A steel service company flame-cuts plates to order in its branch yards. Today two people per shift read, lift and sort the cut plates by hand. It is slow, heavy work, and mixed-up orders come back. The company builds its own plant and wants a robot cell that identifies each plate by its shape and sorts it by order. An operator lays the plates in at one end. Anything not recognised must leave the line without help.

The halls are dry but full of scale and cutting dust. The concrete floor may be drilled but not dug up. Full containers leave by the hall crane, so the space above them must stay free. 400 V three-phase power and air at 6 bar are available. No plate may drop when either fails. The branch provides the fence.

The robot will later carry other tools the company owns, so its rating and tool face are fixed. Branches must be able to replace its structural parts from the company's own drawings.

The cells are built in the company's machine and welding shop. Its press brake bends lengths up to 2.5 m, and its lathe takes pieces up to 350 mm long.

| Item | Target or limit |
|---|---|
| Volume | 12 cells a year |
| Robot rating | 150 kg at the tool face, 3.2 m reach |
| Tool face | ISO 9409-1-160-11-M12 |
| Plates | 100 × 60 to 600 × 400 mm, 5 to 70 mm thick, up to 77 kg |
| Pace | one plate every 20 s, three waiting |
| Sorted containers | 40, for 750 kg each |
| Reject container | 1, for 1,500 kg |
| Loading height | 0.8 to 1.05 m |
| Grip position | within 3 mm |
| Floor area, without fence | 12 × 8.5 m |
| Empty mass | 6 t |
| Cost, parts and labour | €250,000 per cell |

**Design reasoning**

**What the brief asks of the arm**

1. **Load cases.** The worst case is the heaviest plate held level at full stretch, followed by an emergency stop there. The gripper comes to about 39 kg, so with a 77 kg plate the arm carries 116 kg of its 150. The plate hangs about 0.70 m ahead of the wrist's centre, so the wrist must hold (77 + 24) × 9.81 × 0.70 = 0.69 kN m for plate and magnet, and about 0.8 kN m with the rest of the tool.

**Forty bins within one arm's reach**

2. **A fixed arm.** A gantry would need a bridge over 7 m long above the bins, where the crane must work. An arm on a track adds a seventh drive. The farthest bin centre is 3.61 m from the waist. The lower arm leans 85° at most, so the wrist reaches 320 + 1,280 × sin 85° + √(1,592.5² + 200²) = 3,200 mm. The tool adds 0.70 m, so a fixed arm gets above every bin.

3. **Small bins in pairs.** Forty bins of 1,200 × 800 cover 38 m². The ring between 2.2 and 3.9 m radius has only 33 m², before the feed takes its share. I use 730 × 485 bins, two to a place, in rows of six, five, four and five places. The places are 800 mm apart, which leaves 15 mm between a bin and the rail on either side. Looser rows, at 830 mm, would put the farthest centre at 3.68 m, where the arm can't set a large plate down. Walls and floor are 2.5 mm sheet with embossed ribs. Plain 5 mm sheet would add about 24 kg a bin, or 1 t in all, and use up the mass margin.

4. **A belt.** A 100 mm plate needs rollers about 33 mm apart, or some 150 of them. A flat belt on a steel bed carries it steadily through the scanner. Its top is at 910 mm. Unpicked plates run off the end into the reject bin, with no extra mechanism. That end is open: on a level spill plate over a cover, rejects under 150 mm would wait until the next one pushed them off.

5. **A 440 mm pedestal.** It puts the shoulder at 1,220 mm, close to the wrist's 1,300 mm when picking, so little reach is lost to height. Its 1,350 mm flange takes twelve M20 anchors. An estimated 37 kN m in an emergency stop pulls the worst one with 4 × 37 / (12 × 1.2) = 10 kN.

**Holding up a long arm**

6. **Spring balancer.** Without help the shoulder would need an estimated 13.1 kN m. Its drive gives 40 × 221 × 0.8 = 7 kN m. A counterweight 0.5 m behind the axis would need 1.7 t to supply 8.5 kN m. Four nested springs total 77 N/mm and pull 12 kN upright. At 85° they are 283 mm shorter, pull 34 kN on a 0.25 m lever and return 8.5 kN m. The drive is left an estimated 6.1 kN m at worst, at a lean of about 35°.

7. **Two motor sizes.** Axes 1 to 3 share one motor and axes 4 to 6 another, so each set of parts is made 36 times a year, which spreads its set-up cost and helps to hold the €250,000 aim. Active parts, brakes and encoders are bought; housings and shafts are ours. At 16 kPa of gap shear the large motor holds 2π × 0.062² × 0.105 × 16,000 = 41 N m, for a rated 40. Its 80 N m brake holds 17.7 kN m at the shoulder, even with the balancer off.

8. **Hollow waist.** Motor 1 stands beside the axis and drives a 106-tooth wheel from 19 teeth, ahead of a 36:1 reducer. On the axis it would block the cables. Past the travel limits the frame meets a 50 mm S355 pin. At the waist's peak of 12 kN m it sees 36.8 kN × 110 mm / 12,270 mm³ = 330 MPa. A harder crash bends the pin and spares the castings.

**A forearm the lathe can make**

9. **Welded rings and tubes.** A one-piece forearm, 1.41 m long, doesn't fit the lathe. I split it into turned rings, a spindle and hub of 293 mm each, and tubes of 190 × 5 and 170 × 5. Seats are ground after welding. The slimmer tube sees about 2.5 kN m / 103,900 mm³ = 24 MPa.

10. **Roll through spur gears.** Three ground stages give 121:1 around a 45 mm bore, which lets hoses and cables run inside the forearm. Play is 0.04/127.5 + 0.06/(85 × 5) + 0.06/(61.5 × 25) rad = 1.7 arc minutes, under 0.5 mm at the magnet.

11. **Aluminium wrist.** Each kilogram at the wrist costs the elbow 16 N m, so both housings are A356. The base, frame, lower arm and arm housing are ductile iron.

**Gripping dirty plate without dropping it**

12. **Air-switched permanent magnet.** Scale leaks under suction cups, and an electromagnet lets go without power. This magnet stays on when air fails. It breaks away at 9 kN on thick clean plate and holds about 2 kN sideways. An emergency stop on the brakes alone asks an estimated 1.7 kN. Over scale that margin is too thin, so plates over 25 kg travel at half speed, and the drives slow the arm in 0.7 s before the brakes close. At 50°/s and 3.9 m from the waist that asks 77 × √(4.9² + 3.0²) = 0.44 kN; lighter plates ask no more at full speed. Both 24 V supplies are buffered for 1 s, so a power cut ends in the same stop. A failed drive still leaves it to the brakes, and a scaled plate could then slide off: softer braking or a catch has to be worked out. Pull tests on scaled plate must set the final speed.

13. **Sprung slide.** The magnet can rise 30 mm. A sensor reacts after 8 mm, leaving 22 mm to stop in. The rigid head is simple, but the arm must tip the plate 26° to set it down inside a bin.

**Scanning and feeding**

14. The laser and camera hang on one plate in a sheet-steel housing. A shield 140 mm above the belt clears the thickest plate twice over. Three plates and the belt's upper run ask 0.35 × 2,400 N × 0.08 m = 67 N m at the drum; the gear motor gives 160.

**Cables and hoses**

15. Six motor cables, two air hoses and a sensor cable rise through the waist. Those for motors 1 and 2 branch off in the frame, and the rest run inside the lower arm. Those for motors 5 and 6 and the tool enter the gear cover and pass through the forearm. A keypad at the base frees one brake at a time.

**Making twelve a year**

- Large arm bodies: sand cast with 4 mm of stock on machined faces. Twelve a year doesn't repay metal moulds.
- Motor housings: milled from 6061 block in two set-ups.
- Gears: 16MnCr5, hobbed, case hardened and ground.
- Conveyor sides: three folded lengths each, the longest 2,360 mm, butt welded.
- Bins: laser cut or punched, folded and welded. One post design serves all 164 corners.
- Bought: reducers, bearings, seals, motor kits, magnet, ball guide, belt drive, optics and cabinets.

**Assembly and service**

1. Anchor the pedestal. Join frame, waist gear and base, and bolt them on.
2. Add the connection box, motor 1, shoulder gear, motor 2 and lower arm.
3. Pin in the balancer, held at length by two M16 jack screws in its lid.
4. Build the arm housing aside with its forearm, gears and motors; bolt it to the lower arm.
5. Add the extender, the wrist built aside, and the gripper. Draw in the harness.
6. Set up conveyor, scanner housing, cabinets, rails and bins.
7. Set the joint zeros with pins in the gauge holes.

Motors 1 to 3 come off by four screws each. The arm must be propped first, since each brake comes off with its motor. A prop can slip, so shoulder and elbow each need a locking pin, sized for weight and balancer. The pins' bosses, and the poses in which they enter, have to be worked out; until then safe removal of motors 2 and 3 is missed. 

**Check against the brief**

- **Volume, 12 a year:** the processes suit it; shop hours to be tested.
- **Reach:** met, 3,200 mm, with the lower arm at its 85° limit.
- **150 kg:** met for holding torque; the elbow reducer's life in this cycle, and its load and the castings' in a brake stop, are still to be worked out. Held level, the elbow needs an estimated 5.03 kN m. Its motor gives 40 × 221 × 0.8 = 7 kN m, and its reducer's peak is 12, but its brake can load it with up to 80 × 221 = 17.7. The reducer's rated 5.0 is the load for its rated life, of which a constant 5.03 would cost 1 − (5.0 / 5.03)^(10/3) = 2%. Our 116 kg sits further out and gives almost no relief.
- **Tool face:** met.
- **Plates:** 600 × 400 fits the bins' clear 703 × 458 between ribs. Grip on 5 mm and on the smallest plates is to be tested. Rejects of every size leave without help: the belt's foremost point lies 32 mm inside the bin's near wall, with nothing between them to rest on.
- **Pace:** to be tested. A half turn takes about 2 s at 100°/s, and 4 s with a heavy plate. The belt has room for three plates.
- **Containers:** 40 and 1, met for loads that are spread evenly: the bearers see 131 MPa in sorting bins and 143 MPa in the reject bin, of the 235 at which S235 yields. A 77 kg reject falls 0.8 m onto the bin's floor, and those 604 J will bend its 2.5 mm sheet: a thicker floor or the chute must take the blow, which is then to be tested. Large plates are tipped to set them down: with the wrist lowered to 0.85 m, the tipped tool reaches 3.13 + 0.46 = 3.59 m, and the farthest bin centres are at 3.61. There a plate goes down 20 mm short of the centre; one 400 mm wide has (458 − 400) / 2 = 29 mm to spare on each side. The 15 mm gaps and the set-down are to be tested.
- **Free space for the crane:** met above the sorting bins with the arm parked, missed at the reject bin. Its edge lies 67 mm under the conveyor's end, so the crane must lift it slightly and draw it clear before hoisting. A chute that folds up must let the bin stand 150 mm further out, for a straight lift. Its hinge, its slope for scaled steel and the step from the drum have to be worked out.
- **Loading height:** met, 910 mm.
- **Grip position:** to be tested.
- **Power or air failure:** brakes and magnet hold at rest. In motion this isn't met yet for heavy, scaled plates: the buffered stop asks 0.44 kN of the magnet, and its grip on scale is to be tested.
- **Floor:** met, about 10.5 × 7.3 m. The stretched arm sweeps 4.1 m, and a long plate would reach past that. The controller therefore keeps the plate's centre within 3.7 m of the waist, and so its corners within 3.70 + 0.36 = 4.06 m.
- **Mass:** estimated at 5 t; to be weighed.
- **Own drawings:** met for the arm's structural parts.
- **Identification:** to be tested on scaled plates, at 800 / 2,048 = 0.4 mm a pixel at best. The buyer must say how orders with the same outline are told apart.
- **Dust:** seals and gaskets close the arm's gears. Camera and laser have no covers or air purge in the model yet; these must be added.
- **Cost:** not costed yet; parts and shop hours must be added up before release. Shared motors, the common bin post and bought reducers serve it.

Other weak spots:

- The small motors hold only 5.3 N m continuously of their rated 10. With half the cycle loaded, roll needs about 0.6 kN m (root mean square) and has 5.3 × 121 × 0.94 = 0.60 kN m, so there is no margin. Bend holds about 0.8 kN m with the heaviest plate and has 5.3 × 162 × 0.7 = 0.60, so it can't do that for long. Both need a heat test, and a longer stator if they run too hot.
- The elbow's cable loop has only about 30 mm to spare.
- At 85° the balancer's outer spring sees about 8 × 13,800 × 276 / (π × 24³) = 700 MPa; its fatigue life is still to be calculated.
- The balancer can's rod guide and lower trunnion boss are hard to feed in casting, so the first one gets cut open.

The model that follows doesn't have the locking pins, the folding chute, or the covers and air purge for camera and laser; all must come before its release.

design.py (build123d, millimetres) builds the pieces and their assembly, and ends with product, the parts list, where each made piece names the folder of its shop programs. Part 1 of 6:

FILE: design.py
"""Plate scanning and sorting cell: a six-axis arm (3.2 m, 150 kg) with a magnet, a belt through a laser scanner, and 41 bins."""

import functools
import math
from bisect import bisect
from collections import defaultdict
from itertools import accumulate
from types import SimpleNamespace as Sizes

from build123d import *


# ================================================================ sizes: the arm

STOCK = 4  # on the faces of castings that are machined
FIT = 0.04  # comes off a pilot that slips into its seat
SHRINK_FIT = 1.002  # a ground seat, over the bore of the wheel that is shrunk onto it
RUBBER_GRIP = 0.3  # by so much a seal or grommet is larger than its seat, and its lip smaller than the shaft
SLEEVE_GRIP = 1  # by so much a damper's sleeve is narrower than its pin
SNUG = 0.012  # the grip of a bearing's ring (k5, N7), and of a pinned hub
BOND = 0.025  # play of a ring that is set in its milled seat with retaining compound
TAPER_GRIP = 0.08  # of the forearm's taper rings (r6, R7), which go in warm or chilled; a shim sets their play afterwards
PITCH = {3: 0.5, 4: 0.7, 5: 0.8, 6: 1, 8: 1.25, 10: 1.5, 12: 1.75, 16: 2, 20: 2.5, 24: 3}
CLEAR = {3: 3.4, 4: 4.5, 5: 5.5, 6: 6.6, 8: 9, 10: 11, 12: 13.5, 16: 17.5, 20: 22, 24: 25}
HEAD = {3: 5.5, 4: 7, 5: 8.5, 6: 10, 8: 13, 10: 16, 12: 18, 16: 24}
KEY = {3: 2.5, 4: 3, 5: 4, 6: 5, 8: 6, 10: 8, 12: 10, 16: 14}

GASKET = Sizes(t=1.5, fitted=1.2, ring=6)  # squeezed by 20%; a shim ring round each screw, so much wider than it, takes the clamping force
PLUG, CLINCH_HOLE = Sizes(m=16, pitch=1.5, length=10), 8.7
CLAMP = Sizes(reach=60, stud=16, width=24, band=5)  # of the harness
GAUGE = Sizes(d=6, depth=8)  # calibration holes

SHOULDER_X, SHOULDER_Z = 320, 780  # axis 2 from axis 1 and from the base's underside
LOWER_LINK, ELBOW_RISE, UPPER_LINK, FLANGE_LINK = 1280, 200, 1592.5, 200
TURN_1, TURN_2 = -17, 51
RANGES = Sizes(waist=(-170, 170), shoulder=(-65, 85), elbow=(-180, 70), roll=(-300, 300), bend=(-130, 130), twist=(-360, 360))
OVERRUN = 1.5  # degrees past a range's end at which a damper meets its lug
TOOL_HEADING, TOOL_SLOPE = 22, 21

PEDESTAL = Sizes(height=440, flange_d=1350, flange_t=30, flange_bore=700, drum_d=950, wall=12, top_d=960, top_t=38, top_stock=40, top_bore=300, top_land=390, anchors=12, anchor_circle=1200)
BASE = Sizes(feet=(-365, 385), width=720, foot=32, skirt=100, bell=355, crown=262, height=200, roof=168, wall=11, back=-385, neck=360, neck_h=165, bolt_circle=820, bolt_spread=9, drain_circle=460, stop=(326, 50, 130), stop_depth=80, dowel=20)
BOX = Sizes(length=235, width=600, height=172, sheet=3, lip=23, floor=2, eave=10, end=6, screw_y=250, fix_y=158, fix_z=(45, 125), window=(240, 70), gasket=(172, 12, 153),
            plugs=((-55, -190), (-55, -35), (-85, 100), (-85, 180)), earth=(40, -200), hood_earth=(-40, -120), keypad=(150, 100))
POWER_SOCKET = Sizes(flange=(43, 140, 4), cutout=(35, 112), holes=(32, 130), height=29, inside=20)  # Han 24 B
BOARD = Sizes(length=160, width=100, thickness=1.6, corner=3, hole=3.2, holes=[(x, y) for x in (-75, -25, 25, 75) for y in (-45, 45)], plugs=[(x, -34) for x in range(-60, 61, 24)], inlet=(-50, 38), keys=(10, 38), stand=10, at=(0, 150))

# Cycloidal reducers: z = 0 is the back of the case's flange
WAIST = Sizes(d=570, flange=40, pilot=500, back=35, front=75, out=95, out_d=400, bore=136, circle=536, count=16, screw=16, out_circle=300, out_count=12, out_screw=16, ratio=36)
SHOULDER = Sizes(d=395, flange=35, pilot=330, back=70, front=55, out=70, out_d=290, bore=40, circle=364, count=16, screw=16, out_circle=220, out_count=12, out_screw=16, ratio=221)
ELBOW = Sizes(d=325, flange=30, pilot=280, back=60, front=50, out=65, out_d=240, bore=40, circle=303, count=16, screw=12, out_circle=160, out_count=12, out_screw=16, ratio=221)
BEND = Sizes(d=204, flange=18, pilot=160, back=20, front=48, out=56, out_d=130, bore=26, circle=183, count=12, screw=10, out_circle=96, out_count=10, out_screw=12, ratio=81, nose=60)
TWIST = Sizes(d=183, flange=18, pilot=140, back=28, front=32, out=42, out_d=116, bore=35, circle=162, count=12, screw=8, out_circle=76, out_count=6, out_screw=10, ratio=111)
SPIGOT = 6  # an output stands so deep in its link

# Servo motors with the standard 180 and 130 flanges: z = 0 is the flange's face
LARGE = Sizes(name="Large", side=180, body=178, flange=18, pilot=114.3, nose=4, circle=200, screw=12, bolt=35, length=140, stator=166, stack=(28, 133), winding=8, rotor=124, core=48, front=(40, 80, 18), seal=(40, 62, 7), rear=(30, 62, 16),
              shield=18, brake=(134, 50), hub=28, brake_screw=6, brake_bolt=60, cap=80, room=164, shaft=35, out=62, sleeve=56, key=(10, 8, 45), key_z=36, end_thread=(8, 22), tie=6, tie_bolt=110, tie_circle=178, lead=9, coil_grooves=(20, 16),
              socket=Sizes(size="M40", amps=70, thread=25, d=34, plug=46, rise=30, reach=80, grams=420))
SMALL = Sizes(name="Small", side=130, body=126, flange=12, pilot=110, nose=3, circle=145, screw=8, bolt=22, length=92, stator=110, stack=(32, 78), winding=8, rotor=68, core=26, front=(20, 47, 14), seal=(20, 35, 7), rear=(15, 35, 11),
              shield=14, brake=(86, 34), hub=14, brake_screw=5, brake_bolt=45, cap=70, room=112, shaft=19, out=43, sleeve=32, key=(6, 6, 32), key_z=23, end_thread=(6, 16), tie=5, tie_bolt=95, tie_circle=123, lead=7, coil_grooves=(),
              socket=Sizes(size="M23", amps=30, thread=20, d=22, plug=26, rise=20, reach=48, grams=150))
FRONT_LIP, SHIELD_SPIGOT, CAP_WALL, BRAKE_PILOT, SOCKET_BACK, WAVE_ROOM = 8, 4, 8, 2.5, 21, 2
COIL_GAP = 2  # beyond the large motor's winding, whose ends lie round the bearings, in grooves of housing and shield
ENCODER = Sizes(d=37, height=20, flange=(52, 3), pilot=2, circle=45, shaft=10, stub=9.5, hub=(20, 13))
FLANGE_SEAL = Sizes(cord=2.5, width=3.3, depth=1.9)  # squeezed by 24%

FRAME = Sizes(seat=285, deck=400, ceiling=382, room=244, motor_z=454, motor_way=125, gear_y=-65, motor_y=128, drum=226, wall=11, lug=(374, -10, 1056), cheek=38, cheek_gap=410)
MOTOR_BOSS = Sizes(foot=(16, 20), top=(13, 35))  # keeps each thread of motor 2 blind toward the shoulder's grease: radius, and depth under the pad
TOWER = [(350, 60, 255, -170, 170, 3, 0), (420, 62, 325, -160, 200, 3.5, 0), (500, 64, 430, -118, 195, 4, 0), (600, 72, 505, -84, 162, 4.5, 0), (700, 88, 530, -58, 122, 5, 0), (790, 100, 535, -52, 106, 5, 0)]
WAIST_TEETH = Sizes(module=2.5, pinion=19, wheel=106, width=30, z=338, bore=120, circle=150)
CABLE_TUBE = Sizes(d=90, bore=76, collar=(112, 4), land=(99.6, 20), top=404, seal=(90, 110, 12))

# Lower arm: x along it, y backward, z outward from the arm's plane
LOWER_ARM = [(-198, -198, 198, 150, 360, 4, 290), (60, -198, 198, 150, 372, 4, 290), (260, -170, 150, 146, 384, 4, 290), (480, -144, 120, 150, 400, 4, 290), (800, -136, 120, 192, 426, 4, 290), (1100, -142, 132, 218, 430, 4, 290),
             (1240, -152, 152, 224, 416, 4, 290), (1432, -152, 152, 224, 398, 4, 290)]
ARM = Sizes(wall=9, parting=290, hubs=((0, 176, 150, 176), (LOWER_LINK, 138, 112, 132)), hub_floor=30, windows=((340, 152), (990, 214)), window=100, ear=260, ear_boss=52, ear_top=320, web=22)  # hubs: x, boss, floor and mouth radius
# Dampers: a pin in one link, on a circle about the axis and at an angle from the link's x, whose polyurethane sleeve meets the other link past each end of the range
SHOULDER.damper = Sizes(r=228, angle=-55, pin=40, depth=56, d=56, length=44, boss=34, lug=(52, 48, 55, 50))  # lug: wide, thick, and how far above and below the gear's seat
ELBOW.damper = Sizes(r=188, angle=180, pin=30, depth=52, d=46, length=48, boss=28, lug=(44, 44, 50, 30))
BEND.damper = Sizes(r=120, angle=180, pin=20, depth=54, d=44, length=26)
BALANCER = Sizes(pivot=(-410, -205, 668), r=190, wall=8, back=-130, shoulder=280, nose=144, front=400, seat=368, guide=(44, 290), boss=200, rod=50, rod_l=486, eye=(110, 26), eye_ring=(50, 68, 30), neck=68,
                 bush=(50, 55, 40), pivot_bush=(50, 55, 25), lid=(360, 12), lid_circle=340, jack_circle=200, springs=((300, 24, 5), (242, 20, 6.5), (192, 16, 8.75), (150, 13, 11.25)), free=(625, 625, 650, 630))  # springs: outside, wire, active coils
PISTON = Sizes(d=304, t=40, rim=10, step=6, play=1, recess=(60, 18), rod_floor=37, clamps=(4, 90))  # each spring stands on a step of its own, in piston and can

# Arm housing: x forward from axis 3, y to the left, z up
BARREL = [(-165, -126, 126, 94, 330, 2.8, 200), (-20, -120, 120, 94, 324, 2.8, 200), (110, -114, 114, 94, 316, 2.5, 200), (190, -112, 112, 88, 312, 2, 200), (230, -112, 112, 88, 312, 2, 200)]
GEAR_CASE = [(-60, 62, 58), (322, 100, 60), (310, 195, 75), (0, 200, 162)]  # y, z and radius of its corners
HOUSING = Sizes(gear_y=-150, hub=176, nose=270, nose_r=116, case_front=-150, motor_x=-95, case_floor=-176, case_back=-265, wall=14, plate=20, cover=42, passage=150, lug=(246, 336),
                front=(140, 190, 32), seal=(170, 200, 12), rear=(100, 140, 25), rear_seal=(60, 80, 8))  # bearings and seals: bore, outside, width
REAR_BOSS = Sizes(foot=92, top=78, height=14)  # in the barrel, behind the shoulder of the rear taper bearing: its radii and height
CASE_SCREWS = [(-100, 40), (60, 26), (200, 39), (358, 70), (373, 200), (230, 282), (30, 348), (-143, 246)]
ROLL_TEETH = [(3, 85, 17, 40), (2, 85, 17, 24), (1.5, 82, 17, 18)]  # module, wheel, pinion and width, from the tube to the motor
ROLL_THIN = (0.02, 0.03, 0.03)  # each gear's teeth, which leaves the forearm 1.7 arc minutes of play. The flanks are ground to this size after hardening, and are hobbed to it here
ROLL_WAYS = (-11, -26, 32)  # the direction from each shaft to the next
ROLL_X = (-224, -254, -222)  # the back of each wheel
ROLL_SHAFTS = (Sizes(bearing=(25, 52, 15), seat=30, key=(8, 7, 22)), Sizes(bearing=(17, 40, 12), seat=22, key=(6, 6, 16)))
PINION_BEARING = (17, 40, 12)  # carries the far end of motor 4's pinion
FOREARM = Sizes(tail=-278, split=10, bore=45, flange=(138, 20), spigot=100, circle=120, wheel_circle=80, wheel_holes=12, dowel=10, shim=1, hub_bore=90, hub_end=295, tube=190, collar=(652, 700), d=236, slim=170, wall=5, ring=20, way=140, neck=1132, pilot=160, bolts=206, count=8, sink=8)

WRIST = Sizes(r=138, back=-420, side=150, gap=96, relief=(150, 103), fork=-230, wall=12, gear_y=-148, cover=58, bearing=(80, 125, 22), belt=(8, 112, 21), pulleys=(44, 22), belt_y=-187, plate=(150, 190, 10), plate_screws=(110, 166), window=140)
JACK = Sizes(x=-222, size=(20, 50, 12), screws=[(0, -16), (0, 16)], screw=35)  # tightens the wrist's belt
COVER_SCREWS = [(x, side * z) for x, z in ((89, 89), (-150, 127), (-394, 112)) for side in (-1, 1)]
COVER_DOME = [(0, 0, 0), (20, 5, 7), (42, 24, 26), (58, 50, 50)]  # height, how far the outline falls in, and how far its rear corners do
TILT = Sizes(side=92, inner=68, cheek=68, motor_x=36, gear_x=126, pin_screws=(60, (36, 108, 252, 324)), pin_bore=40, slot=24)
DISC = Sizes(d=200, circle=160, holes=12, pilot=100, pilot_depth=8, dowel=12)  # ISO 9409-1-160-11-M12
TOOL = Sizes(flange=15, tube=90, wall=4, length=368, tie=310, plug=24, screws=[(y, z) for y in (-16, 16) for z in (8, 26)], dowels=[(-30, -14), (30, -14)], head=(80, 136, 100), rod_at=(36, 46), rod=(20, 16), stroke=30, pocket=(32, 40),
             spring=(29, 3, 8), free=82, magnet=(320, 170, 80), magnet_x=130, sensor_x=55)
GUIDE = Sizes(height=42, flange=(90, 16), body=(58, 36), length=97, holes=(72, 52), rail=(28, 26), rail_l=130, rail_z=(35, 115))  # profile rail, size 30
BRACKET = Sizes(t=25, width=50, foot=(78, 16), screws=[(x, y) for x in (42, 66) for y in (-14, 14)])

# ================================================================ sizes: the rest of the cell

BELT = Sizes(x=1560, y=(2120, 7280), top=910, width=800, t=3, drum=160, shell=150, crown=1.5, drum_wall=5, drum_l=820, shaft=30, setback={-1: 92, 1: 130}, outside=950, side=(180, 55, 4), end_l=1400, take_up=60, ties=13, tie=(40, 3), bed=(836, 3), cover=(165, 45), key=(8, 7, 70), guide=(8, 6), guide_gap=10, nip_guard=290)
BEARING_UNIT = Sizes(bolts=117, length=148, width=80, flange=13, height=31, ring=(40, 38))  # UCFL206
GEAR_MOTOR = Sizes(box=(130, 170, 160), gap=20, motor=(140, 340), encoder=(58, 40), foot=300)
ROLLER = Sizes(count=4, d=40, length=820, spindle=15, hanger=(40, 33, 4), hole=12)  # under the belt's return run
TRESTLE = Sizes(y=(2480, 4715, 6950), tube=(50, 3), bars=(200, 570), rail=690, foot=(90, 10), guard=(3280, 4200, 500))
SCANNER = Sizes(width=1090, y=(4360, 6210), height=2285, hem=90, mouth=1300, tube=(50, 3), rail_wall=5, bars=(250, 620), sheet=2, gap=4, locks=(1440, 2170), foot=75, foot_plate=20, shelf=(930, 520), shield=(5000, 1050), camera=400, optics_drop=260, stop=(1110, 1815))
PLATES = (Sizes(size=(330, 500, 12), at=(1505, 2815)), Sizes(size=(330, 200, 30), at=(1560, 4600)))
CABINET = Sizes(size=(1280, 300, 1680), at=(2880, 5670), plinth=210, desk=(320, 920), seam=4)
CONTROLLER = Sizes(size=(580, 710, 950), at=(2650, 5020), duct=(95, 480))
BIN_POST = Sizes(t=4, face=78, flange=28, height=542)
BIN_EYE = Sizes(t=10, width=68, z=(480, 640), hole=42, hole_z=598)
BIN_WALL = Sizes(t=2.5, floor=100, rim=550, lip=18, inset=62, rib=(30, 7), rib_z=(205, 325, 445))
SORTING_BIN, REJECT_BIN = Sizes(size=(730, 485), floor_ribs=5, bearer=(40, 3), bearers=1), Sizes(size=(1290, 860), floor_ribs=8, bearer=(50, 3), bearers=2, at=(1560, 1745))
PLACE = Sizes(pitch=800, gap=40, rail=(40, 80, 3), rail_gap=22, divider=1010)
ROWS = [((0, -2742), 0, 6, (4840, 0)), ((2886, -60), 90, 5, (4040, 0)), ((-1080, 2470), 180, 4, (2840, -195)), ((-2886, -60), 270, 5, (4040, 0))]  # middle, turn, places, and the stop rail's length and middle

WHITE, RED, BLACK, DARK, GREY = "#dde0e6 paint", "#9a1620 paint", "#161616 paint", "#2f2b29 paint", "#b6b9c0 paint"
IRON, STEEL, ALLOY, GEAR_STEEL, CAST_ALLOY, BAR_ALLOY = "ductile iron", "mild steel S235", "alloy steel 42CrMo4", "case-hardening steel 16MnCr5", "aluminium A356", "aluminium 6061-T6"

# ================================================================ shapes

CENTRE, UP, DOWN, FLIP = [(0, 0)], (0, 0, 1), (0, 0, -1), Rot(180, 0, 0)


def slip(d):
    """The pilot for a seat of that diameter."""
    return d - (FIT if d < 100 else 0.1 if d < 250 else 0.2)


def on(origin, normal=(0, 0, 1), x=None):
    """A face at origin that looks along normal."""
    return Plane(origin, x_dir=x or ((0, 1, 0) if normal[0] else (1, 0, 0)), z_dir=normal)


def above(z):
    return on((0, 0, z))


def below(z):
    return on((0, 0, z), (0, 0, -1))


def polar(radius, angle):
    return radius * math.cos(math.radians(angle)), radius * math.sin(math.radians(angle))


def ring(count, circle, first=None):
    """Even places on a circle; they straddle the x axis unless the first angle is given."""
    return [polar(circle / 2, (180 / count if first is None else first) + k * 360 / count) for k in range(count)]


def grid(dx, dy):
    return [(sx * dx / 2, sy * dy / 2) for sx in (-1, 1) for sy in (-1, 1)]


def outline(points):
    """The face inside a polygon. A third number rounds that corner, or chamfers it if it is negative."""
    corners, edges = [], []
    for before, at, after in zip([points[-1], *points], points, [*points[1:], points[0]]):
        here, size = Vector(*at[:2]), at[2] if len(at) > 2 else 0
        u, v = ((Vector(*p[:2]) - here).normalized() for p in (before, after))
        half = math.radians(u.get_angle(v)) / 2
        back = size / math.tan(half) if size > 0 else -size
        corners.append((here + u * back, here + v * back))
        if size > 0:
            edges.append(Edge.make_three_point_arc(corners[-1][0], here + (u + v).normalized() * (size / math.sin(half) - size), corners[-1][1]))
        elif size:
            edges.append(Edge.make_line(*corners[-1]))
    edges += [Edge.make_line(a[1], b[0]) for a, b in zip(corners, [*corners[1:], corners[0]]) if (a[1] - b[0]).length > 1e-6]
    return Face(Wire.combine(edges)[0])


def belted(discs, grow=0):
    """The face that a belt round these discs (x, y, radius; anticlockwise) encloses."""
    discs = [(Vector(x, y), r + grow) for x, y, r in discs]
    pairs = list(zip(discs, [*discs[1:], discs[0]]))
    ways = [math.degrees(math.atan2((b - a).Y, (b - a).X) - math.acos((ra - rb) / (b - a).length)) for (a, ra), (b, rb) in pairs]
    edges = []
    for k, ((a, ra), (b, rb)) in enumerate(pairs):
        start, sweep = ways[k - 1], (ways[k] - ways[k - 1]) % 360
        edges.append(Edge.make_three_point_arc(*(a + Vector(*polar(ra, start + sweep * f)) for f in (0, 0.5, 1))))
        edges.append(Edge.make_line(a + Vector(*polar(ra, ways[k])), b + Vector(*polar(rb, ways[k]))))
    return Face(Wire(edges))


def oblong(x0, x1, y0, y1, radius=0):
    return outline([(x0, y0, radius), (x1, y0, radius), (x1, y1, radius), (x0, y1, radius)])


def spun(points, plane=Plane.XY):
    """A body of revolution about the plane's normal, from its section (r, z)."""
    return plane * Solid.revolve(Plane.XZ * outline(points), 360, Axis.Z)


def peg(plane, r0, z0, z1, r1=None):
    """A cylinder or cone on the plane's normal."""
    return spun([(0, z0), (r0, z0), (r1 or r0, z1), (0, z1)], plane)


def slab(face, plane, z0, z1, edges=(0, 0), draft=0):
    """The face drawn out from z0 to z1 over the plane, with the edges of its two ends rounded."""
    face = Pos(0, 0, z0) * (face if face.normal_at().Z * (z1 - z0) > 0 else -face)
    solid = Solid.extrude_taper(face, (0, 0, z1 - z0), draft) if draft else Solid.extrude(face, (0, 0, z1 - z0))
    for z, radius in zip((z0, z1), edges):
        if radius:
            solid = solid.fillet(radius, solid.edges().filter_by_position(Axis.Z, z - 0.01, z + 0.01))
    return plane * solid


def rib_line(x, y0, y1, z0, z1, n, mid, slope):
    """The outline across X at x: y0 to y1 wide at height mid, z0 to z1 high. n: 2 an ellipse, 3 full, 6 nearly square; (above, below) if they differ. Both halves lean in from mid by slope, the draft."""
    y, half, edges = (y0 + y1) / 2, (y1 - y0) / 2, []
    for high, power in zip((z1 - mid, z0 - mid), n if isinstance(n, tuple) else (n, n)):
        lean = min(slope * abs(high), 0.6 * half)
        turns = [k * math.pi / 400 for k in range(401)]
        rise = [abs(math.sin(t)) ** (2 / power) if 0 < k < 400 else 0 for k, t in enumerate(turns)]
        fine = [Vector(x, y + (half - lean * r) * math.copysign(abs(math.cos(t)) ** (2 / power), math.cos(t)), mid + high * r) for t, r in zip(turns, rise)]
        run = [0, *accumulate((b - a).length for a, b in zip(fine, fine[1:]))]
        spots = [(bisect(run, s := run[-1] * k / 12) - 1, s) for k in range(1, 12)]
        points = [fine[0], *(fine[i] + (fine[i + 1] - fine[i]) * ((s - run[i]) / (run[i + 1] - run[i])) for i, s in spots), fine[-1]]
        ways = [Vector(0, -lean, way * high).normalized() * (run[-1] / 12) for way in (1, -1)]
        edges.append(Edge.make_spline(points, ways, parameters=list(range(13)), scale=False))
    return Wire(edges)


def rounded(s, depth, how):
    """Rows that close the end s over depth: a "dome", a barrel about "y" or "z" (which narrows at its tip, for draft), or "flat" with an edge of that radius."""
    x, y0, y1, z0, z1, n, mid = s
    y, out = (y0 + y1) / 2, []
    for f in (0.12, 0.2, 0.3, 0.4, 0.5, 0.6, 0.7, 0.8, 0.87, 0.93, 0.97, 0.99, 1):
        fy, fz = {"dome": (f, f), "y": (1, f), "z": (f, 1 - (1 - f) ** 4 * 1.3), "flat": (1, 1)}[how]
        edge = abs(depth) * (1 - f) * (how == "flat")
        out.append((x + depth * (1 - math.sqrt(1 - f * f)), y + (y0 - y) * fy + edge, y + (y1 - y) * fy - edge, mid + (z0 - mid) * fz + edge, mid + (z1 - mid) * fz - edge, n, mid))
    return out


def even(rows):
    """Rows at even steps, on curves that pass through the given ones and never overshoot them: a loft through uneven sections bulges."""
    flat = [(*r[:5], *(r[5] if isinstance(r[5], tuple) else (r[5], r[5])), r[6]) for r in rows]
    steps = [math.hypot(b[0] - a[0], max(abs(v - u) for u, v in zip(a[1:5], b[1:5]))) for a, b in zip(flat, flat[1:])]
    rates = [[(v - u) / h for u, v in zip(a, b)] for a, b, h in zip(flat, flat[1:], steps)]
    slopes = [rates[0], *([2 * p * q / (p + q) if p * q > 0 else 0 for p, q in zip(a, b)] for a, b in zip(rates, rates[1:])), rates[-1]]
    out, count = [], min(max(round(sum(steps) / 15), 20), 40)
    for i in range(count):
        s, k = i * sum(steps) / (count - 1), 0
        while k < len(steps) - 1 and s > steps[k]:
            s, k = s - steps[k], k + 1
        t, h = s / steps[k], steps[k]
        r = [(1 + 2 * t) * (1 - t) ** 2 * a + t * (1 - t) ** 2 * h * p + t * t * (3 - 2 * t) * b + t * t * (t - 1) * h * q for a, b, p, q in zip(flat[k], flat[k + 1], slopes[k], slopes[k + 1])]
        out.append((*r[:5], (r[5], r[6]), r[7]))
    return out


def laid(rows, wall, start, end, past):
    rows = [(*r[:5], r[5] if len(r) > 5 else 2.5, r[6] if len(r) > 6 else (r[3] + r[4]) / 2) for r in rows]
    if wall:
        slope = lambda k, i: (rows[min(k + 1, len(rows) - 1)][i] - rows[max(k - 1, 0)][i]) / (rows[min(k + 1, len(rows) - 1)][0] - rows[max(k - 1, 0)][0])
        rows = [(r[0], *(r[i] + wall * math.hypot(1, slope(k, i)) * (1 if i % 2 else -1) for i in range(1, 5)), *r[5:]) for k, r in enumerate(rows)]
    for way, how in ((1, start), (-1, end)):
        first, rest = (rows[0], rows[1:]) if way > 0 else (rows[-1], rows[-2::-1])
        first = (first[0] + way * (wall if how else -past * bool(wall)), *first[1:])
        rows = ((rounded(first, way * max(how[0] - wall, 1), how[1]) if how else [first]) + rest)[::way]
    return even(rows)


def body(rows, wall=0.0, start=None, end=None, past=1.0, draft=1.5, at=Plane.XY):
    """A smooth solid along X through rows (x, y0, y1, z0, z1, n, mid). start, end: (depth, how) closes that end. With wall: the room inside."""
    rows = laid(rows, wall, start, end, past)
    near = [(rows[max(k - 1, 0)], rows[min(k + 1, len(rows) - 1)]) for k in range(len(rows))]
    steep = [min(math.hypot(1, max(abs(b[1] - a[1]), abs(b[2] - a[2])) / (b[0] - a[0])), 4) for a, b in near]
    return Solid.make_loft([at * rib_line(*r, math.tan(math.radians(draft)) * s) for r, s in zip(rows, steep)])


def tooth_outline(module, count, backlash):
    """A 20 degree involute gear as a hob leaves it, with a tooth on +x."""
    pitch, angle = module * count / 2, math.radians(20)
    base, tip, root = pitch * math.cos(angle), pitch + module, pitch - 1.25 * module
    involute = lambda r: math.tan(a := math.acos(min(base / r, 1))) - a
    half = lambda r: math.degrees((math.pi * module - 2 * backlash) / (4 * pitch) + involute(pitch) - involute(r))
    low, corner = max(base, root + 0.3 * module), (0.2 if count > 40 else 0.25) * module  # the hob leaves less in a wheel's root than in a pinion's
    flank = [(root, half(low) + math.degrees(corner / root)), (root + corner, half(low)), *((r, half(r)) for r in (low + 0.05 * module, (low + tip) / 2 - 0.2 * module, tip))]
    edges = []
    for k in range(count):
        turn = k * 360 / count
        up, down = ([Vector(*polar(r, turn + side * a)) for r, a in flank] for side in (-1, 1))
        gap = Vector(*polar(root, turn + 360 / count - flank[0][1]))
        edges += [Edge.make_line(up[0], up[1]), Edge.make_line(up[1], up[2]), Edge.make_three_point_arc(*up[2:]), Edge.make_line(up[4], down[4]), Edge.make_three_point_arc(*down[:1:-1]),
                  Edge.make_line(down[2], down[1]), Edge.make_line(down[1], down[0]), Edge.make_line(down[0], gap)]
    return Face(Wire(edges))


# ================================================================ features: each works on the piece in hand, and is noted for the shop

PIECES, MAKERS, NOTED = {}, {}, []


def piece(name, **entry):
    def register(build):
        @functools.cache
        @functools.wraps(build)
        def make():
            NOTED.clear()
            part = build()
            make.features = list(NOTED)
            return part

        make.name, PIECES[name], MAKERS[name] = name, entry, make
        return make

    return register


def made(name, material, finish, **more):
    return piece(name, folder=name.lower().replace(" ", "_"), material=material, finish=finish, **more)


def bought(name, sold_as, grams, finish="steel", material="steel", **more):
    return piece(name, bought=sold_as, grams=grams, finish=finish, material=material, **more)


def note(kind, **sizes):
    NOTED.append(Sizes(kind=kind, **sizes))


def cut(shapes):
    add(shapes, mode=Mode.SUBTRACT)


def at_spots(plane, spots):
    return [plane.shift_origin(plane.from_local_coords((x, y, 0))) for x, y in spots]


def turned(points, plane=Plane.XY):
    """The lathe's section (r, z), anticlockwise."""
    revolve(plane * (Plane.XZ * outline(points)), Axis(plane.origin, plane.z_dir))
    note("turned", points=points)


def facing(plane, d, inner=0, why="face"):
    """A round face, cut down to the plane."""
    cut(peg(plane, d / 2, 0, STOCK + 2))
    note("face", plane=plane, d=d, inner=inner, why=why)


def seat(plane, d, depth, cored=0, floor=None, lead=0.8, why="seat", over=0):
    """A bore from the plane down, with a lead-in. cored: the hole that is there; floor: the hole that is left in its floor."""
    cut(spun([(0, -depth), (d / 2, -depth), *([(d / 2, -lead), (d / 2 + lead, 0)] if lead else [(d / 2, over)]), (0, over)], plane))
    note("seat", plane=plane, d=d, depth=depth, cored=cored, floor=cored if floor is None else floor, lead=lead, why=why, over=over)


def drill_shape(d, depth, over):
    return [(0, -depth - 0.3 * d), (d / 2, -depth), (d / 2, over), (0, over)]


def holes(plane, spots, d, depth, ream=False, over=0):
    """Drilled holes, of their full diameter to depth."""
    cut([spun(drill_shape(d, depth, over), at) for at in at_spots(plane, spots)])
    note("holes", planes=at_spots(plane, spots), d=d, depth=depth, ream=ream, over=over)


def spot_faces(plane, spots, d, over):
    """Counterbores whose floor is the plane."""
    cut([peg(at, d / 2, 0, over) for at in at_spots(plane, spots)])
    note("spots", planes=at_spots(plane, spots), d=d, over=over)


def tapped(plane, spots, m, length, pitch=None, through=False, over=0, depth=None):
    """Threads of that length; a blind one's tap drill goes three pitches further, or to depth."""
    pitch = pitch or PITCH[m]
    core, depth = round(m - pitch + 0.01, 1), depth or length + (2.5 if through else 3) * pitch
    section = [(0, -length - 2 * pitch), (m / 2, -length - 2 * pitch)] if through else [*drill_shape(core, depth, 0)[:2], (core / 2, -length), (m / 2, -length)]
    cut([spun([*section, (m / 2, over), (0, over)], at) for at in at_spots(plane, spots)])
    note("tapped", planes=at_spots(plane, spots), d=m, pitch=pitch, length=length, core=core, depth=depth, through=through, over=over)


def grease_ports(ports):
    """Inlet and outlet of a gear room, (face, wall) each: flow grease is pumped in at one until it leaves clean at the other."""
    for face, wall in ports:
        tapped(face, CENTRE, PLUG.m, PLUG.length + 3.5, PLUG.pitch, over=3, depth=wall + 3)


def clamp_hole(face, **more):
    tapped(face, CENTRE, 8, CLAMP.stud + 2, over=2, **more)


def gauge_hole(origin, normal):
    """One of a pair across a joint. The calibration gauge's two pins enter both only at the joint's zero, where the drive stores the encoder's count."""
    holes(on(origin, normal), CENTRE, GAUGE.d, GAUGE.depth, ream=True, over=3)


def stop_lugs(gear, face, limits, angle_of):
    """Round a gear's seat. angle_of: where the damper stands on that face at a turn of the joint."""
    d, (wide, thick, high, low) = gear.damper, gear.damper.lug
    ends = sorted(angle_of(turn) for turn in (limits[0] - OVERRUN, limits[1] + OVERRUN))
    lug = lambda side: oblong(d.r - wide / 2 - 16, d.r + wide / 2, *sorted((side * d.d / 2, side * (d.d / 2 + thick))), 6)
    return [slab(Rot(0, 0, angle) * lug(side), face, -low, high, (4, 4)) for angle, side in zip(ends, (-1, 1))]


def groove(plane, d, width, depth, why="groove for the O-ring"):
    """A ring of outside diameter d, in a face."""
    cut(spun([(d / 2 - width, -depth), (d / 2, -depth), (d / 2, 0), (d / 2 - width, 0)], plane))
    note("groove", plane=plane, d=d, width=width, depth=depth, why=why)


def stud(plane, m, length, pitch=None):
    """The male thread on a bought piece, from the plane down."""
    add(peg(plane, m / 2, -length, 0))
    note("stud", planes=[plane], d=m, pitch=pitch or PITCH[m], length=length)


def teeth(module, count, z0, z1, thin=0.12):
    """Cuts the gaps into a blank that is turned to the tips."""
    rim = Face(Wire.make_circle(module * (count / 2 + 1.5))) - tooth_outline(module, count, thin)
    cut(slab(rim.face(), Plane.XY, z0, z1))
    note("teeth", module=module, count=count, z0=z0, z1=z1, thin=thin)


def keyway(bore, key, z0, z1):
    """DIN 6885, in a hub, toward +x."""
    to = bore / 2 + key[1] * 0.4 + 0.5
    cut(slab(oblong(0, to, -key[0] / 2, key[0] / 2), Plane.XY, z0, z1))
    note("keyway", width=key[0], to=to, z0=z0, z1=z1)


def key_seat(shaft, key, z):
    """DIN 6885, in a shaft, toward +x."""
    plane = on((shaft / 2 - key[1] * 0.6, 0, z), (1, 0, 0), (0, 0, 1))
    half = (key[2] - key[0]) / 2
    cut(slab(belted([(-half, 0, key[0] / 2), (half, 0, key[0] / 2)]), plane, 0, key[1]))
    note("key seat", plane=plane, width=key[0], half=half, depth=key[1] * 0.6)


def sawn(length, **section):
    """A length of stock along z, from z = 0."""
    wall = section.get("wall", 0)
    for inset in (0, wall) if wall else (0,):
        if "d" in section:
            face = Face(Wire.make_circle(section["d"] / 2 - inset))
        else:
            w, h = section["w"] / 2 - inset, section["h"] / 2 - inset
            face = oblong(-w, w, -h, h, max(section.get("r", 0) - inset, 0))
        extrude(face, length, dir=(0, 0, 1), mode=Mode.SUBTRACT if inset else Mode.ADD)
    note("sawn", length=length, section=section)


def sheet(face, t):
    """A flat piece that lies on z = 0."""
    extrude(face, t, dir=(0, 0, 1))
    note("sheet", t=t, legs=[Sizes(place=Location(), flat=0)], angles=[], base=0)


def folded(t, lengths, angles, width, base=0):
    """A strip along y that is folded on the brake. lengths: of its legs, outside; angles: + folds up. The base leg lies on z = 0, about x = 0."""
    radius = t * (1 if t < 3 else 1.25)
    back = [0, *((radius + t) * math.tan(math.radians(abs(a)) / 2) for a in angles), 0]
    flats = [length - back[k] - back[k + 1] for k, length in enumerate(lengths)]
    bend = lambda a: Pos(0, 0, (pivot := t + radius if a > 0 else -radius)) * Rot(0, -a, 0) * Pos(0, 0, -pivot)
    places = list(accumulate(zip(flats, angles), lambda at, leg: at * Pos(leg[0], 0, 0) * bend(leg[1]), initial=Location()))
    places = [Pos(back[base] - lengths[base] / 2, 0, 0) * places[base].inverse() * at for at in places]
    point = lambda at, z: (at * Pos(0, -width / 2, z)).position
    ends = [at * Pos(flat, 0, 0) for at, flat in zip(places, flats)]
    edges = [Edge.make_line(point(at, 0), point(at, t)) for at in (places[0], ends[-1])]
    for z in (0, t):
        edges += [Edge.make_line(point(a, z), point(b, z)) for a, b in zip(places, ends)]
        edges += [Edge.make_three_point_arc(point(at, z), point(at * bend(a / 2), z), point(at * bend(a), z)) for at, a in zip(ends, angles)]
    extrude(Face(Wire.combine(edges)[0]), width, dir=(0, 1, 0))
    note("sheet", t=t, radius=radius, legs=[Sizes(place=at, flat=flat) for at, flat in zip(places, flats)], angles=angles, base=base)


def windows(plane, spots, size, depth):
    """Laser-cut openings through a leg: round, or (length, width, corner radius)."""
    face = oblong(-size[0] / 2, size[0] / 2, -size[1] / 2, size[1] / 2, size[2]) if isinstance(size, tuple) else Face(Wire.make_circle(size / 2))
    cut([slab(face, at, -depth - 1, 1) for at in at_spots(plane, spots)])


def ribs(planes, length, width, height, t):
    """Beads embossed from the underside (the planes), along their y."""
    bead = lambda plane, foot: slab(oblong(-width / 2 - foot, width / 2 + foot, -length / 2 - foot, length / 2 + foot, foot + 1), plane, 0, height, draft=45)
    add([bead(plane.offset(t), height) for plane in planes])
    cut([bead(plane, height + 0.1) for plane in planes])  # the flanks thin out
    note("ribs", planes=planes, length=length, width=width, height=height)


def threads_of(make):
    make()
    return [{"male": f.kind == "stud", "d": f.d, "pitch": f.pitch, "from": tuple(at.origin), "to": tuple(at.offset(-f.length).origin)} for f in make.features if f.kind in ("tapped", "stud") for at in f.planes]


# ================================================================ pedestal and base

BASE_BOLTS = [polar(BASE.bolt_circle / 2, corner + side * BASE.bolt_spread) for corner in (45, 135, 225, 315) for side in (-1, 1)]
BASE_DOWELS = ring(2, BASE.bolt_circle, 45)
BASE_SEAT = FRAME.seat - WAIST.out
BASE_BACK = on((BASE.back, 0, 0), (-1, 0, 0), (0, -1, 0))
STOP_SEAT = on((BASE.stop[0], 0, BASE.height - 3))
STOP_CORED = BASE.stop[1] - 2 * STOCK - 2
STOP_GRUB = on((BASE.stop[0] + 41, 0, BASE.height - 28), (1, 0, 0))
BASE_CLAMP = on((BASE.back + 20, 0, 24))
BOX_FIXES = [(side * BOX.fix_y, z) for side in (-1, 1) for z in BOX.fix_z]
DRUM_HEIGHT = PEDESTAL.height - PEDESTAL.flange_t - PEDESTAL.top_t


def disc(d, bore=0):
    return Face(Wire.make_circle(d / 2), [Wire.make_circle(bore / 2)] if bore else None)


@made("Pedestal flange", STEEL, DARK)
def make_pedestal_flange():
    with BuildPart() as part:
        sheet(disc(PEDESTAL.flange_d, PEDESTAL.flange_bore), PEDESTAL.flange_t)
        holes(above(PEDESTAL.flange_t), ring(PEDESTAL.anchors, PEDESTAL.anchor_circle), CLEAR[20], PEDESTAL.flange_t + 1)  # for M20 floor anchors
    return part.part


@made("Pedestal drum", STEEL, DARK)
def make_pedestal_drum():
    with BuildPart() as part:
        extrude(disc(PEDESTAL.drum_d, PEDESTAL.drum_d - 2 * PEDESTAL.wall), DRUM_HEIGHT)
    return part.part


PEDESTAL_CLAMPS = ring(6, PEDESTAL.top_bore + 36)


@made("Pedestal top", STEEL, DARK)
def make_pedestal_top():
    with BuildPart() as part:
        sheet(disc(PEDESTAL.top_d, PEDESTAL.top_bore), PEDESTAL.top_stock)
        holes(above(PEDESTAL.top_stock), PEDESTAL_CLAMPS, CLEAR[6], PEDESTAL.top_stock + 1)  # tie it to the mill's table
        cut(sleeve(PEDESTAL.top_land, PEDESTAL.top_d + 4, PEDESTAL.top_t, PEDESTAL.top_stock))  # face for the base, milled after welding
        tapped(above(PEDESTAL.top_t), BASE_BOLTS, 24, PEDESTAL.top_t, through=True, over=PEDESTAL.top_stock - PEDESTAL.top_t)
        holes(above(PEDESTAL.top_t), BASE_DOWELS, BASE.dowel, PEDESTAL.top_t + 1, ream=True)
    return part.part


@functools.cache
def base_outside():
    (rear, half_x), half_y = BASE.feet, BASE.width / 2
    with BuildPart() as part:
        add(slab(oblong(rear, half_x, -half_y, half_y, 40), Plane.XY, -STOCK, BASE.foot, (0, 6), draft=2))
        add(spun([(0, 0), (BASE.bell - 4, 0), (BASE.bell - 8, BASE.skirt + 25, 40), (BASE.crown + 22, BASE.height - 35, 50), (BASE.crown, BASE.height, 8), (0, BASE.height)]))
        add(slab(oblong(-185, 185, 3 - half_y, half_y - 3, 30), Plane.XY, 0, BASE.skirt, (0, 14), draft=2))  # skirts between the feet
        add(slab(oblong(0, half_x - 14, -185, 185, 30), Plane.XY, 0, BASE.skirt - 4, (0, 14), draft=2))
        add(spun([(0, 60), (44, 60), (40.5, BASE.height - 1, 4), (0, BASE.height - 1)], on((BASE.stop[0], 0, 0))))  # boss of the stop pin
        add(slab(oblong(BASE.back - 40, -150, -BASE.neck / 2, BASE.neck / 2, 10), Plane.XY, -STOCK, BASE.neck_h, (0, 14), draft=2))  # neck to the connection box
        for angle in range(0, 360, 15):  # ribs on the bell
            if 0 < angle < 140 or angle > 220:
                add(Rot(0, 0, angle) * slab(outline([(250, 90), (BASE.bell - 12, 90), (BASE.bell - 14, 136, 12), (BASE.crown + 14, 188, 12), (250, 188)]), Plane.XZ, -7, 7))
        cut(slab(oblong(-300, 300, -50, 250), BASE_BACK, 0, 60))
        cut(peg(STOP_SEAT, STOP_CORED / 2, STOCK - BASE.stop_depth, 4, STOP_CORED / 2 + 2))  # the stop pin's socket is cast in
    return part.part


@functools.cache
def base_inside():
    with BuildPart() as part:
        wall = BASE.wall
        add(spun([(0, -40), (BASE.bell - wall - 2, -40), (BASE.bell - wall - 8, BASE.skirt + 12, 30), (BASE.crown - 8, BASE.roof - STOCK, 40), (0, BASE.roof - STOCK)]))
        cut(peg(on((BASE.stop[0], 0, 0)), 42, BASE.skirt, BASE.height))
        add(peg(Plane.XY, CABLE_TUBE.d / 2 - STOCK, 0, BASE.height + 30))
        add(slab(oblong(-BASE.neck / 2 + 44, BASE.neck / 2 - 44, 24, BASE.neck_h - 30, 20), BASE_BACK, -150, 30))
    return part.part


@made("Base", IRON, WHITE)
def make_base():
    with BuildPart() as part:
        add(base_outside())
        cut(base_inside())
        split(bisect_by=Plane.XY)  # the feet
        seat(above(BASE.height), WAIST.out_d, BASE.height - BASE_SEAT, floor=CABLE_TUBE.d - 2 * STOCK, why="seat of the waist gear's output")
        seat(above(BASE_SEAT), CABLE_TUBE.d, BASE_SEAT - BASE.roof + STOCK + 1, CABLE_TUBE.d - 2 * STOCK, why="seat of the cable tube")
        holes(above(BASE.height), ring(4, BASE.drain_circle), 9, 45)  # drains, by which it is screwed down for milling
        spot_faces(below(BASE.roof), ring(WAIST.out_count, WAIST.out_circle), 28, STOCK + 1)
        holes(above(BASE_SEAT), ring(WAIST.out_count, WAIST.out_circle), CLEAR[WAIST.out_screw], BASE_SEAT - BASE.roof + 1)
        spot_faces(above(BASE.foot - 2), BASE_BOLTS, 48, 3)
        holes(above(BASE.foot - 2), BASE_BOLTS, CLEAR[24], BASE.foot)
        holes(above(BASE.foot), BASE_DOWELS, BASE.dowel + 0.03, BASE.foot + 1, ream=True)
        gauge_hole((0, BASE.width / 2 - 5, BASE.skirt / 2), (0, 1, 0))
        tapped(BASE_BACK, BOX_FIXES, 8, 16)
        seat(STOP_SEAT.offset(2), BASE.stop[1], BASE.stop_depth + 2, STOP_CORED, 0, why="socket of the stop pin")
        tapped(STOP_GRUB, CENTRE, 10, 16, through=True, over=2)
        tapped(below(0), [tuple(BASE_CLAMP.origin)[:2]], 8, BASE_CLAMP.origin.Z, through=True)
    return part.part


# ================================================================ frame

WAIST_DISTANCE = WAIST_TEETH.module * (WAIST_TEETH.pinion + WAIST_TEETH.wheel) / 2
MOTOR_1_PAD = on((*polar(WAIST_DISTANCE, FRAME.motor_way), FRAME.motor_z), x=(*polar(1, FRAME.motor_way), 0))
SHOULDER_SEAT = on((SHOULDER_X, FRAME.gear_y, SHOULDER_Z), (0, -1, 0))
MOTOR_2_PAD = on((SHOULDER_X, FRAME.motor_y, SHOULDER_Z), (0, 1, 0))
PIVOT_X, BALANCER_Y, PIVOT_Z = BALANCER.pivot
CHEEK_FACES = [on((PIVOT_X, BALANCER_Y + side * (FRAME.cheek_gap / 2 + FRAME.cheek), PIVOT_Z), (0, side, 0)) for side in (-1, 1)]
PIVOT_SCREWS = ring(4, 76)
WAIST_PORTS = [(on((10, 205, FRAME.deck)), 18), (on((*polar(WAIST.d / 2 - 15, -80), 362), (*polar(1, -80), 0), UP), 26)]
SHOULDER_PORTS = [(on((SHOULDER_X + FRAME.drum * x, 15, SHOULDER_Z + FRAME.drum * z), (x, 0, z)), 20) for x, z in (polar(1, 0), polar(1, 140))]
FRAME_CLAMPS = [on((CLAMP.reach, 0, 490), (-1, 0, 0), UP), on((SHOULDER_X - 212, FRAME.gear_y + 12, SHOULDER_Z), (*polar(1, 247), 0), UP)]
UPRIGHT = on((0, 0, 0), (0, 1, 0), (0, 0, 1))


def motor_holes(pad, motor):
    tapped(pad, ring(4, motor.circle), motor.screw, motor.bolt - motor.flange + 3)


@functools.cache
def frame_casting():
    rim, deep = WAIST.d / 2, FRAME.motor_y - FRAME.gear_y
    right, left = BALANCER_Y - FRAME.cheek_gap / 2, BALANCER_Y + FRAME.cheek_gap / 2
    hub = spun([(0, STOCK), (SHOULDER.d / 2 + 4, STOCK), (SHOULDER.d / 2 + 6, -8), (FRAME.drum - 4, -16, 10), (FRAME.drum, -80), (FRAME.drum - 10, 30 - deep, 45), (134, 6 - deep), (130, -deep - STOCK), (0, -deep - STOCK)], SHOULDER_SEAT)
    with BuildPart() as cradle:  # carries the balancer's trunnions
        add(slab(outline([(left + FRAME.cheek, 760), (left + FRAME.cheek, 350, 20), (-270, 350, 90), (right - FRAME.cheek, 520, 160), (right - FRAME.cheek, 760),
                          (right, 760), (right, 530, 130), (-265, 388, 60), (left, 388, 70), (left, 760)]), Plane.YZ, -520, -80))
        add(slab(belted([(PIVOT_X, PIVOT_Z, 72), (-285, 400, 60), (-150, 392, 60), (-205, 560, 50)]), Plane.XZ, -80, 500), mode=Mode.INTERSECT)
    with BuildPart() as part:
        add(spun([(0, FRAME.seat - STOCK), (rim, FRAME.seat - STOCK), (rim, 335, 6), (rim - 14, 345, 6), (rim - 16, FRAME.deck, 22), (0, FRAME.deck)]))
        add(cradle.part)
        add([peg(face, 56, -8, STOCK, 54) for face in CHEEK_FACES])
        add(slab(oblong(-94, 94, -94, 94, 18), MOTOR_1_PAD, -66, STOCK))
        add(slab(oblong(-BASE.stop[0] - 18, 12 - rim, -24, 24, 6), Plane.XY, FRAME.seat + 8, 334))  # meets the stop pin past both ends of the waist's range
        add(body(TOWER, at=UPRIGHT))
        cut(body([(FRAME.deck, *TOWER[0][1:]), *TOWER[2:]], FRAME.wall, past=0, at=UPRIGHT))
        add(body(TOWER, at=UPRIGHT) & peg(MOTOR_2_PAD, 156, -24, 40))  # ties the tower's wall to the motor's pad
        add(hub)
        add(stop_lugs(SHOULDER, SHOULDER_SEAT, RANGES.shoulder, lambda turn: 90 - turn + SHOULDER.damper.angle))
        add(spun([(0, -70), (62, -70), (52, 0, 12), (0, 0)], on(FRAME.lug)))  # lifting boss
        add(slab(belted([(70, 440, 50), (170, 470, 50), (150, 620, 50), (70, 620, 50)]), Plane.XZ, -288, -260, (10, 10)))  # pad for a fork pocket
        add(slab(outline([(150, 360), (270, 440), (270, 640), (120, 640)]), Plane.YZ, 122, 140))
        cut(spun([(0, 20), (160, 20), (160, -42, 6), (FRAME.drum - 16, -54, 14), (FRAME.drum - 24, 42 - deep, 34), (116, 22 - deep, 30), (53, 22 - deep), (53, -deep - 20), (0, -deep - 20)], SHOULDER_SEAT))
        add([peg(at, MOTOR_BOSS.top[0], -MOTOR_BOSS.top[1], -MOTOR_BOSS.foot[1], MOTOR_BOSS.foot[0]) for at in at_spots(MOTOR_2_PAD, ring(4, LARGE.circle))])
        cut(spun([(0, 250), (WAIST.pilot / 2 - STOCK, 250), (WAIST.pilot / 2 - STOCK, FRAME.seat + WAIST.back + 6, 6), (FRAME.room, 335, 6), (FRAME.room, FRAME.ceiling, 20), (48, FRAME.ceiling), (48, FRAME.deck + 10), (0, FRAME.deck + 10)]))
        cut(spun([(0, -90), (80, -90), (80, -24, 10), (53, -22), (53, 10), (0, 10)], MOTOR_1_PAD))
        cut(slab(outline([(130, 440, 16), (270, 440, 30), (400, 535, 12), (145, 545, 16)]), Plane.XZ, 40, 220))  # window under the shoulder
        cut([peg(face, 21, -FRAME.cheek - 2, 10) for face in CHEEK_FACES])
        cut([peg(MOTOR_1_PAD, 150, STOCK, 300), peg(MOTOR_2_PAD, 137, STOCK, 100), peg(SHOULDER_SEAT, SHOULDER.d / 2 + 10, STOCK, 120)])  # room for the motors and the shoulder gear
    return part.part

@made("Frame", IRON, WHITE)
def make_frame():
    with BuildPart() as part:
        add(frame_casting())
        under = below(FRAME.seat)
        facing(under, WAIST.d + 4, WAIST.pilot - 2 * STOCK, "face for the waist gear")
        seat(under, WAIST.pilot, WAIST.back + 2, WAIST.pilot - 2 * STOCK, why="pilot of the waist gear")
        seat(below(FRAME.ceiling), CABLE_TUBE.seal[1], CABLE_TUBE.seal[2], 96, why="seat of the cable tube's seal")
        facing(MOTOR_1_PAD, 262, 106, "face for motor 1")
        seat(MOTOR_1_PAD, LARGE.pilot, LARGE.nose + 2, 106, why="pilot of motor 1")
        facing(SHOULDER_SEAT, SHOULDER.d + 14, 320, "face for the shoulder gear")
        seat(SHOULDER_SEAT, SHOULDER.pilot, 52, 320, why="pilot of the shoulder gear")
        facing(MOTOR_2_PAD, 268, 106, "face for motor 2")
        seat(MOTOR_2_PAD, LARGE.pilot, LARGE.nose + 2, 106, why="pilot of motor 2")
        for face in CHEEK_FACES:
            facing(face, 112, 42, "face for a trunnion pin")
            seat(face, BALANCER.pivot_bush[0], FRAME.cheek + 1, 42, why="bore of a trunnion pin")
            tapped(face, PIVOT_SCREWS, 8, 18)
        tapped(under, ring(WAIST.count, WAIST.circle), WAIST.screw, 29)
        tapped(SHOULDER_SEAT, ring(SHOULDER.count, SHOULDER.circle), SHOULDER.screw, 29)
        motor_holes(MOTOR_1_PAD, LARGE)
        motor_holes(MOTOR_2_PAD, LARGE)
        tapped(on(FRAME.lug), CENTRE, 20, 30)  # for a lifting eye
        grease_ports(WAIST_PORTS + SHOULDER_PORTS)
        clamp_hole(FRAME_CLAMPS[0], through=True)
        clamp_hole(FRAME_CLAMPS[1])
        gauge_hole((0, WAIST.d / 2, FRAME.seat + 20), (0, 1, 0))
        gauge_hole((SHOULDER_X + FRAME.drum - 3, FRAME.gear_y + 35, SHOULDER_Z), (1, 0, 0))
    return part.part


# ================================================================ lower arm and balancer

PIVOT_RISE = math.degrees(math.atan2(SHOULDER_Z - PIVOT_Z, SHOULDER_X - PIVOT_X))
EAR = polar(ARM.ear, 90 + PIVOT_RISE)  # upright, the balancer pulls through axis 2
EAR_FACE = on((*EAR, -BALANCER_Y + BALANCER.eye_ring[2] / 2), (0, 0, -1))
EAR_PIN_DEPTH = 70
ARM_SEATS = [on((0, 0, SHOULDER.out - FRAME.gear_y), (0, 0, -1)), on((LOWER_LINK, 0, ELBOW.out - HOUSING.gear_y), (0, 0, -1))]
ARM_DAMPERS = [(g.damper, on(Vector(*polar(g.damper.r, g.damper.angle)) + face.offset(SPIGOT).origin, DOWN)) for g, face in zip((SHOULDER, ELBOW), ARM_SEATS)]
ARM_ENDS = dict(start=(LOWER_ARM[0][2], "z"), end=(LOWER_ARM[-1][2], "z"))


def arm_dish(hub, face, grow=0):
    """The bowl in a hub's outer side, in which its screws lie."""
    _, _, floor, mouth = hub
    z = ARM.hub_floor + 2 - grow
    return spun([(0, -z), (floor + grow, -z, 22), (mouth + grow, face.origin.Z - 440), (0, face.origin.Z - 440)], face)


@functools.cache
def lower_arm_outside():
    parting = above(ARM.parting)
    with BuildPart() as part:
        add(body(LOWER_ARM, **ARM_ENDS))
        for hub, face in zip(ARM.hubs, ARM_SEATS):
            add(spun([(0, SPIGOT + STOCK), (hub[1] - 3, SPIGOT + STOCK), (hub[1] + 4, face.origin.Z - ARM.parting + 20), (0, face.origin.Z - ARM.parting + 20)], face))
        web = belted([(*EAR, ARM.ear_boss - 6), (-80, 90, 60), (90, 110, 60)])
        add([slab(web, parting, 0, side * ARM.web, (0, 10), draft=3) for side in (-1, 1)])
        nose, top = EAR_FACE.origin.Z - ARM.parting, ARM.ear_top - ARM.parting
        add(spun([(0, nose - STOCK), (31, nose - STOCK), (32, nose + 6), (ARM.ear_boss - 4, nose + 12, 6), (ARM.ear_boss, 0), (ARM.ear_boss - 2, top, 8), (0, top)], on((*EAR, ARM.parting))))
        for damper, face in ARM_DAMPERS:  # bosses of the dampers' pins
            deep = face.origin.Z - ARM.parting
            add(spun([(0, STOCK), (damper.boss, STOCK), (damper.boss + 4, deep), (damper.boss + 3, deep - 20, 16), (0, deep - 20)], face))
        cut([arm_dish(hub, face) for hub, face in zip(ARM.hubs, ARM_SEATS)])
        cut(peg(EAR_FACE, 21, STOCK + 1, 6 - EAR_PIN_DEPTH, 19))
    return part.part


def arm_prints():
    return [peg(on((x, 0, 0)), ARM.window / 2 - 2, ARM.parting - 20, 100, ARM.window / 2 - 8) for x, _ in ARM.windows]


@functools.cache
def lower_arm_inside():
    with BuildPart() as part:
        add(body([(90, *LOWER_ARM[1][1:]), *LOWER_ARM[2:-2], (1225, *LOWER_ARM[-2][1:])], ARM.wall, past=0))
        cut([peg(face, hub[2] + 18, 40, face.origin.Z - 450, hub[3] + 20) for hub, face in zip(ARM.hubs, ARM_SEATS)])
        cut(slab(belted([(LOWER_LINK - ELBOW.damper.r, 0, ELBOW.damper.boss), (LOWER_LINK - 110, 0, 40)]), Plane.XY, 200, ARM.parting - 18))  # round the elbow damper's pin
        add(arm_prints())  # the harness goes in and out by these windows
    return part.part


@made("Lower arm", IRON, WHITE)
def make_lower_arm():
    with BuildPart() as part:
        add(lower_arm_outside())
        cut(lower_arm_inside())
        for hub, face, gear in zip(ARM.hubs, ARM_SEATS, (SHOULDER, ELBOW)):
            spots = ring(gear.out_count, gear.out_circle)
            facing(face.offset(SPIGOT), 2 * hub[1] + 4, why="face of the hub")
            seat(face.offset(SPIGOT), gear.out_d, SPIGOT, why="seat of the gear's output")
            spot_faces(on(face.offset(-ARM.hub_floor).origin), spots, 27, 4)
            holes(face, spots, CLEAR[gear.out_screw], ARM.hub_floor + 1)
        for x, z in ARM.windows:
            seat(on((x, 0, z - 18), DOWN), ARM.window, 40, ARM.window - 16, lead=0, why="window for the harness")
        for damper, face in ARM_DAMPERS:
            facing(face, 2 * damper.boss + 4, why="face for a damper")
            seat(face, damper.pin + BOND, damper.depth, why="socket of a damper's pin")
        gauge_hole((0, 3 - ARM.hubs[0][1], ARM_SEATS[0].origin.Z + 2), (0, -1, 0))
        gauge_hole((LOWER_LINK, ARM.hubs[1][1] - 3, ARM_SEATS[1].origin.Z + 2), (0, 1, 0))
        facing(EAR_FACE, 68, 40, "face for the balancer's eye")
        seat(EAR_FACE, BALANCER.eye_ring[0], EAR_PIN_DEPTH, 38, 0, why="bore of the ear pin")
        spot_faces(on((*EAR, ARM.ear_top - 4)), CENTRE, 22, 5)
        holes(on((*EAR, ARM.ear_top - 4)), CENTRE, CLEAR[12], 28)
    return part.part


CAN_BOSSES = [on((0, side * BALANCER.boss, 0), (0, side, 0)) for side in (-1, 1)]
LID_SEAT = BALANCER.back + 14
SPRING_STEPS = [k * PISTON.step for k in range(len(BALANCER.springs))]


@functools.cache
def can_casting():
    """z runs from the trunnions toward the eye."""
    b, inner = BALANCER, BALANCER.r - BALANCER.wall
    steps = [(spring[0] / 2 + 1.5, b.seat + rise - drop) for spring, rise in zip(b.springs[::-1], SPRING_STEPS[::-1]) for drop in (0, PISTON.step)]  # each holds a spring by its outside
    with BuildPart() as part:
        add(spun([(b.lid[0] / 2 + 1, b.back), (b.r + 3, b.back + 1), (b.r + 3, b.back + 34, 8), (b.r, b.back + 46), (b.r, b.shoulder, 200), (b.nose + 12, b.front - 4, 20), (b.rod / 2 - 1, b.front + STOCK),
                  (b.rod / 2 - 1, b.guide[1]), (b.guide[0], b.guide[1], 5), (b.guide[0] + 2, steps[0][1], 10), *steps, (b.nose + 14, steps[-1][1]), (inner, b.shoulder - 2, 190), (inner, b.back + 60, 10), (b.lid_circle / 2 - 11, b.back + 38, 5), (b.lid_circle / 2 - 11, LID_SEAT),
                  (b.lid[0] / 2 + 1, LID_SEAT)]))
        add([spun([(23, STOCK), (46, STOCK), (50, -22), (44, -36, 5), (0, -36), (0, -22), (23, -22)], face) for face in CAN_BOSSES])
        cut([peg(face, 23, -22, 10) for face in CAN_BOSSES])
    return part.part


@made("Balancer can", IRON, WHITE)
def make_balancer_can():
    b = BALANCER
    with BuildPart() as part:
        add(can_casting())
        facing(above(b.front), 2 * b.guide[0], b.rod - 2, "face round the rod")
        seat(above(b.front), b.bush[1], 2 * b.bush[2] + 2, b.rod - 2, why="seat of the rod's bushes")
        seat(above(b.front - 2 * b.bush[2] - 2), b.rod + 2, b.front - b.guide[1] - 2 * b.bush[2], b.rod - 2, lead=0, why="room for the rod")
        for face in CAN_BOSSES:
            facing(face, 98, 46, "trunnion boss")
            seat(face, b.pivot_bush[1], b.pivot_bush[2], 46, 0, why="seat of a trunnion bush")
        tapped(below(LID_SEAT), ring(6, b.lid_circle), 8, 14)
    return part.part


# ================================================================ arm housing

ACROSS = Plane.YZ  # y, z and x of the arm housing
ROLL_AT = [(0, ELBOW_RISE)]
for (module, wheel, pinion, _), way in zip(ROLL_TEETH, ROLL_WAYS):
    ROLL_AT.append(tuple(a + b for a, b in zip(ROLL_AT[-1], polar(module * (wheel + pinion) / 2, way))))
ELBOW_SEAT = on((0, HOUSING.gear_y, 0), (0, -1, 0))
MOTOR_3_PAD = on((0, 0, 0), (0, 1, 0))
MOTOR_4_PAD = on((HOUSING.motor_x, *ROLL_AT[3]), (1, 0, 0))
NOSE = on((HOUSING.nose, 0, ELBOW_RISE), (1, 0, 0))
CASE_BACK = on((HOUSING.case_back, 0, 0), (-1, 0, 0), (0, -1, 0))
CASE_DOWELS = [(300, 51), (-140, 150)]
ELBOW_PORTS = [(on((HOUSING.hub * x, -106, HOUSING.hub * z), (x, 0, z)).offset(-1), 34) for x, z in (polar(1, 22.5), polar(1, 247.5))]
ROLL_PORTS = [(on((-220, y + r * dy, z + r * dz), (0, dy, dz)), HOUSING.wall + 2) for (y, z, r), (dy, dz) in ((GEAR_CASE[0], polar(1, 260)), (GEAR_CASE[3], polar(1, 105)))]
HOUSING_CLAMP = on((-123, -102, -123), (-1, 0, -1))
FRONT_BEARING_X = HOUSING.nose - HOUSING.seal[2] - 2 - HOUSING.front[2]


def mirrored(spots):
    return [(-y, z) for y, z in spots]
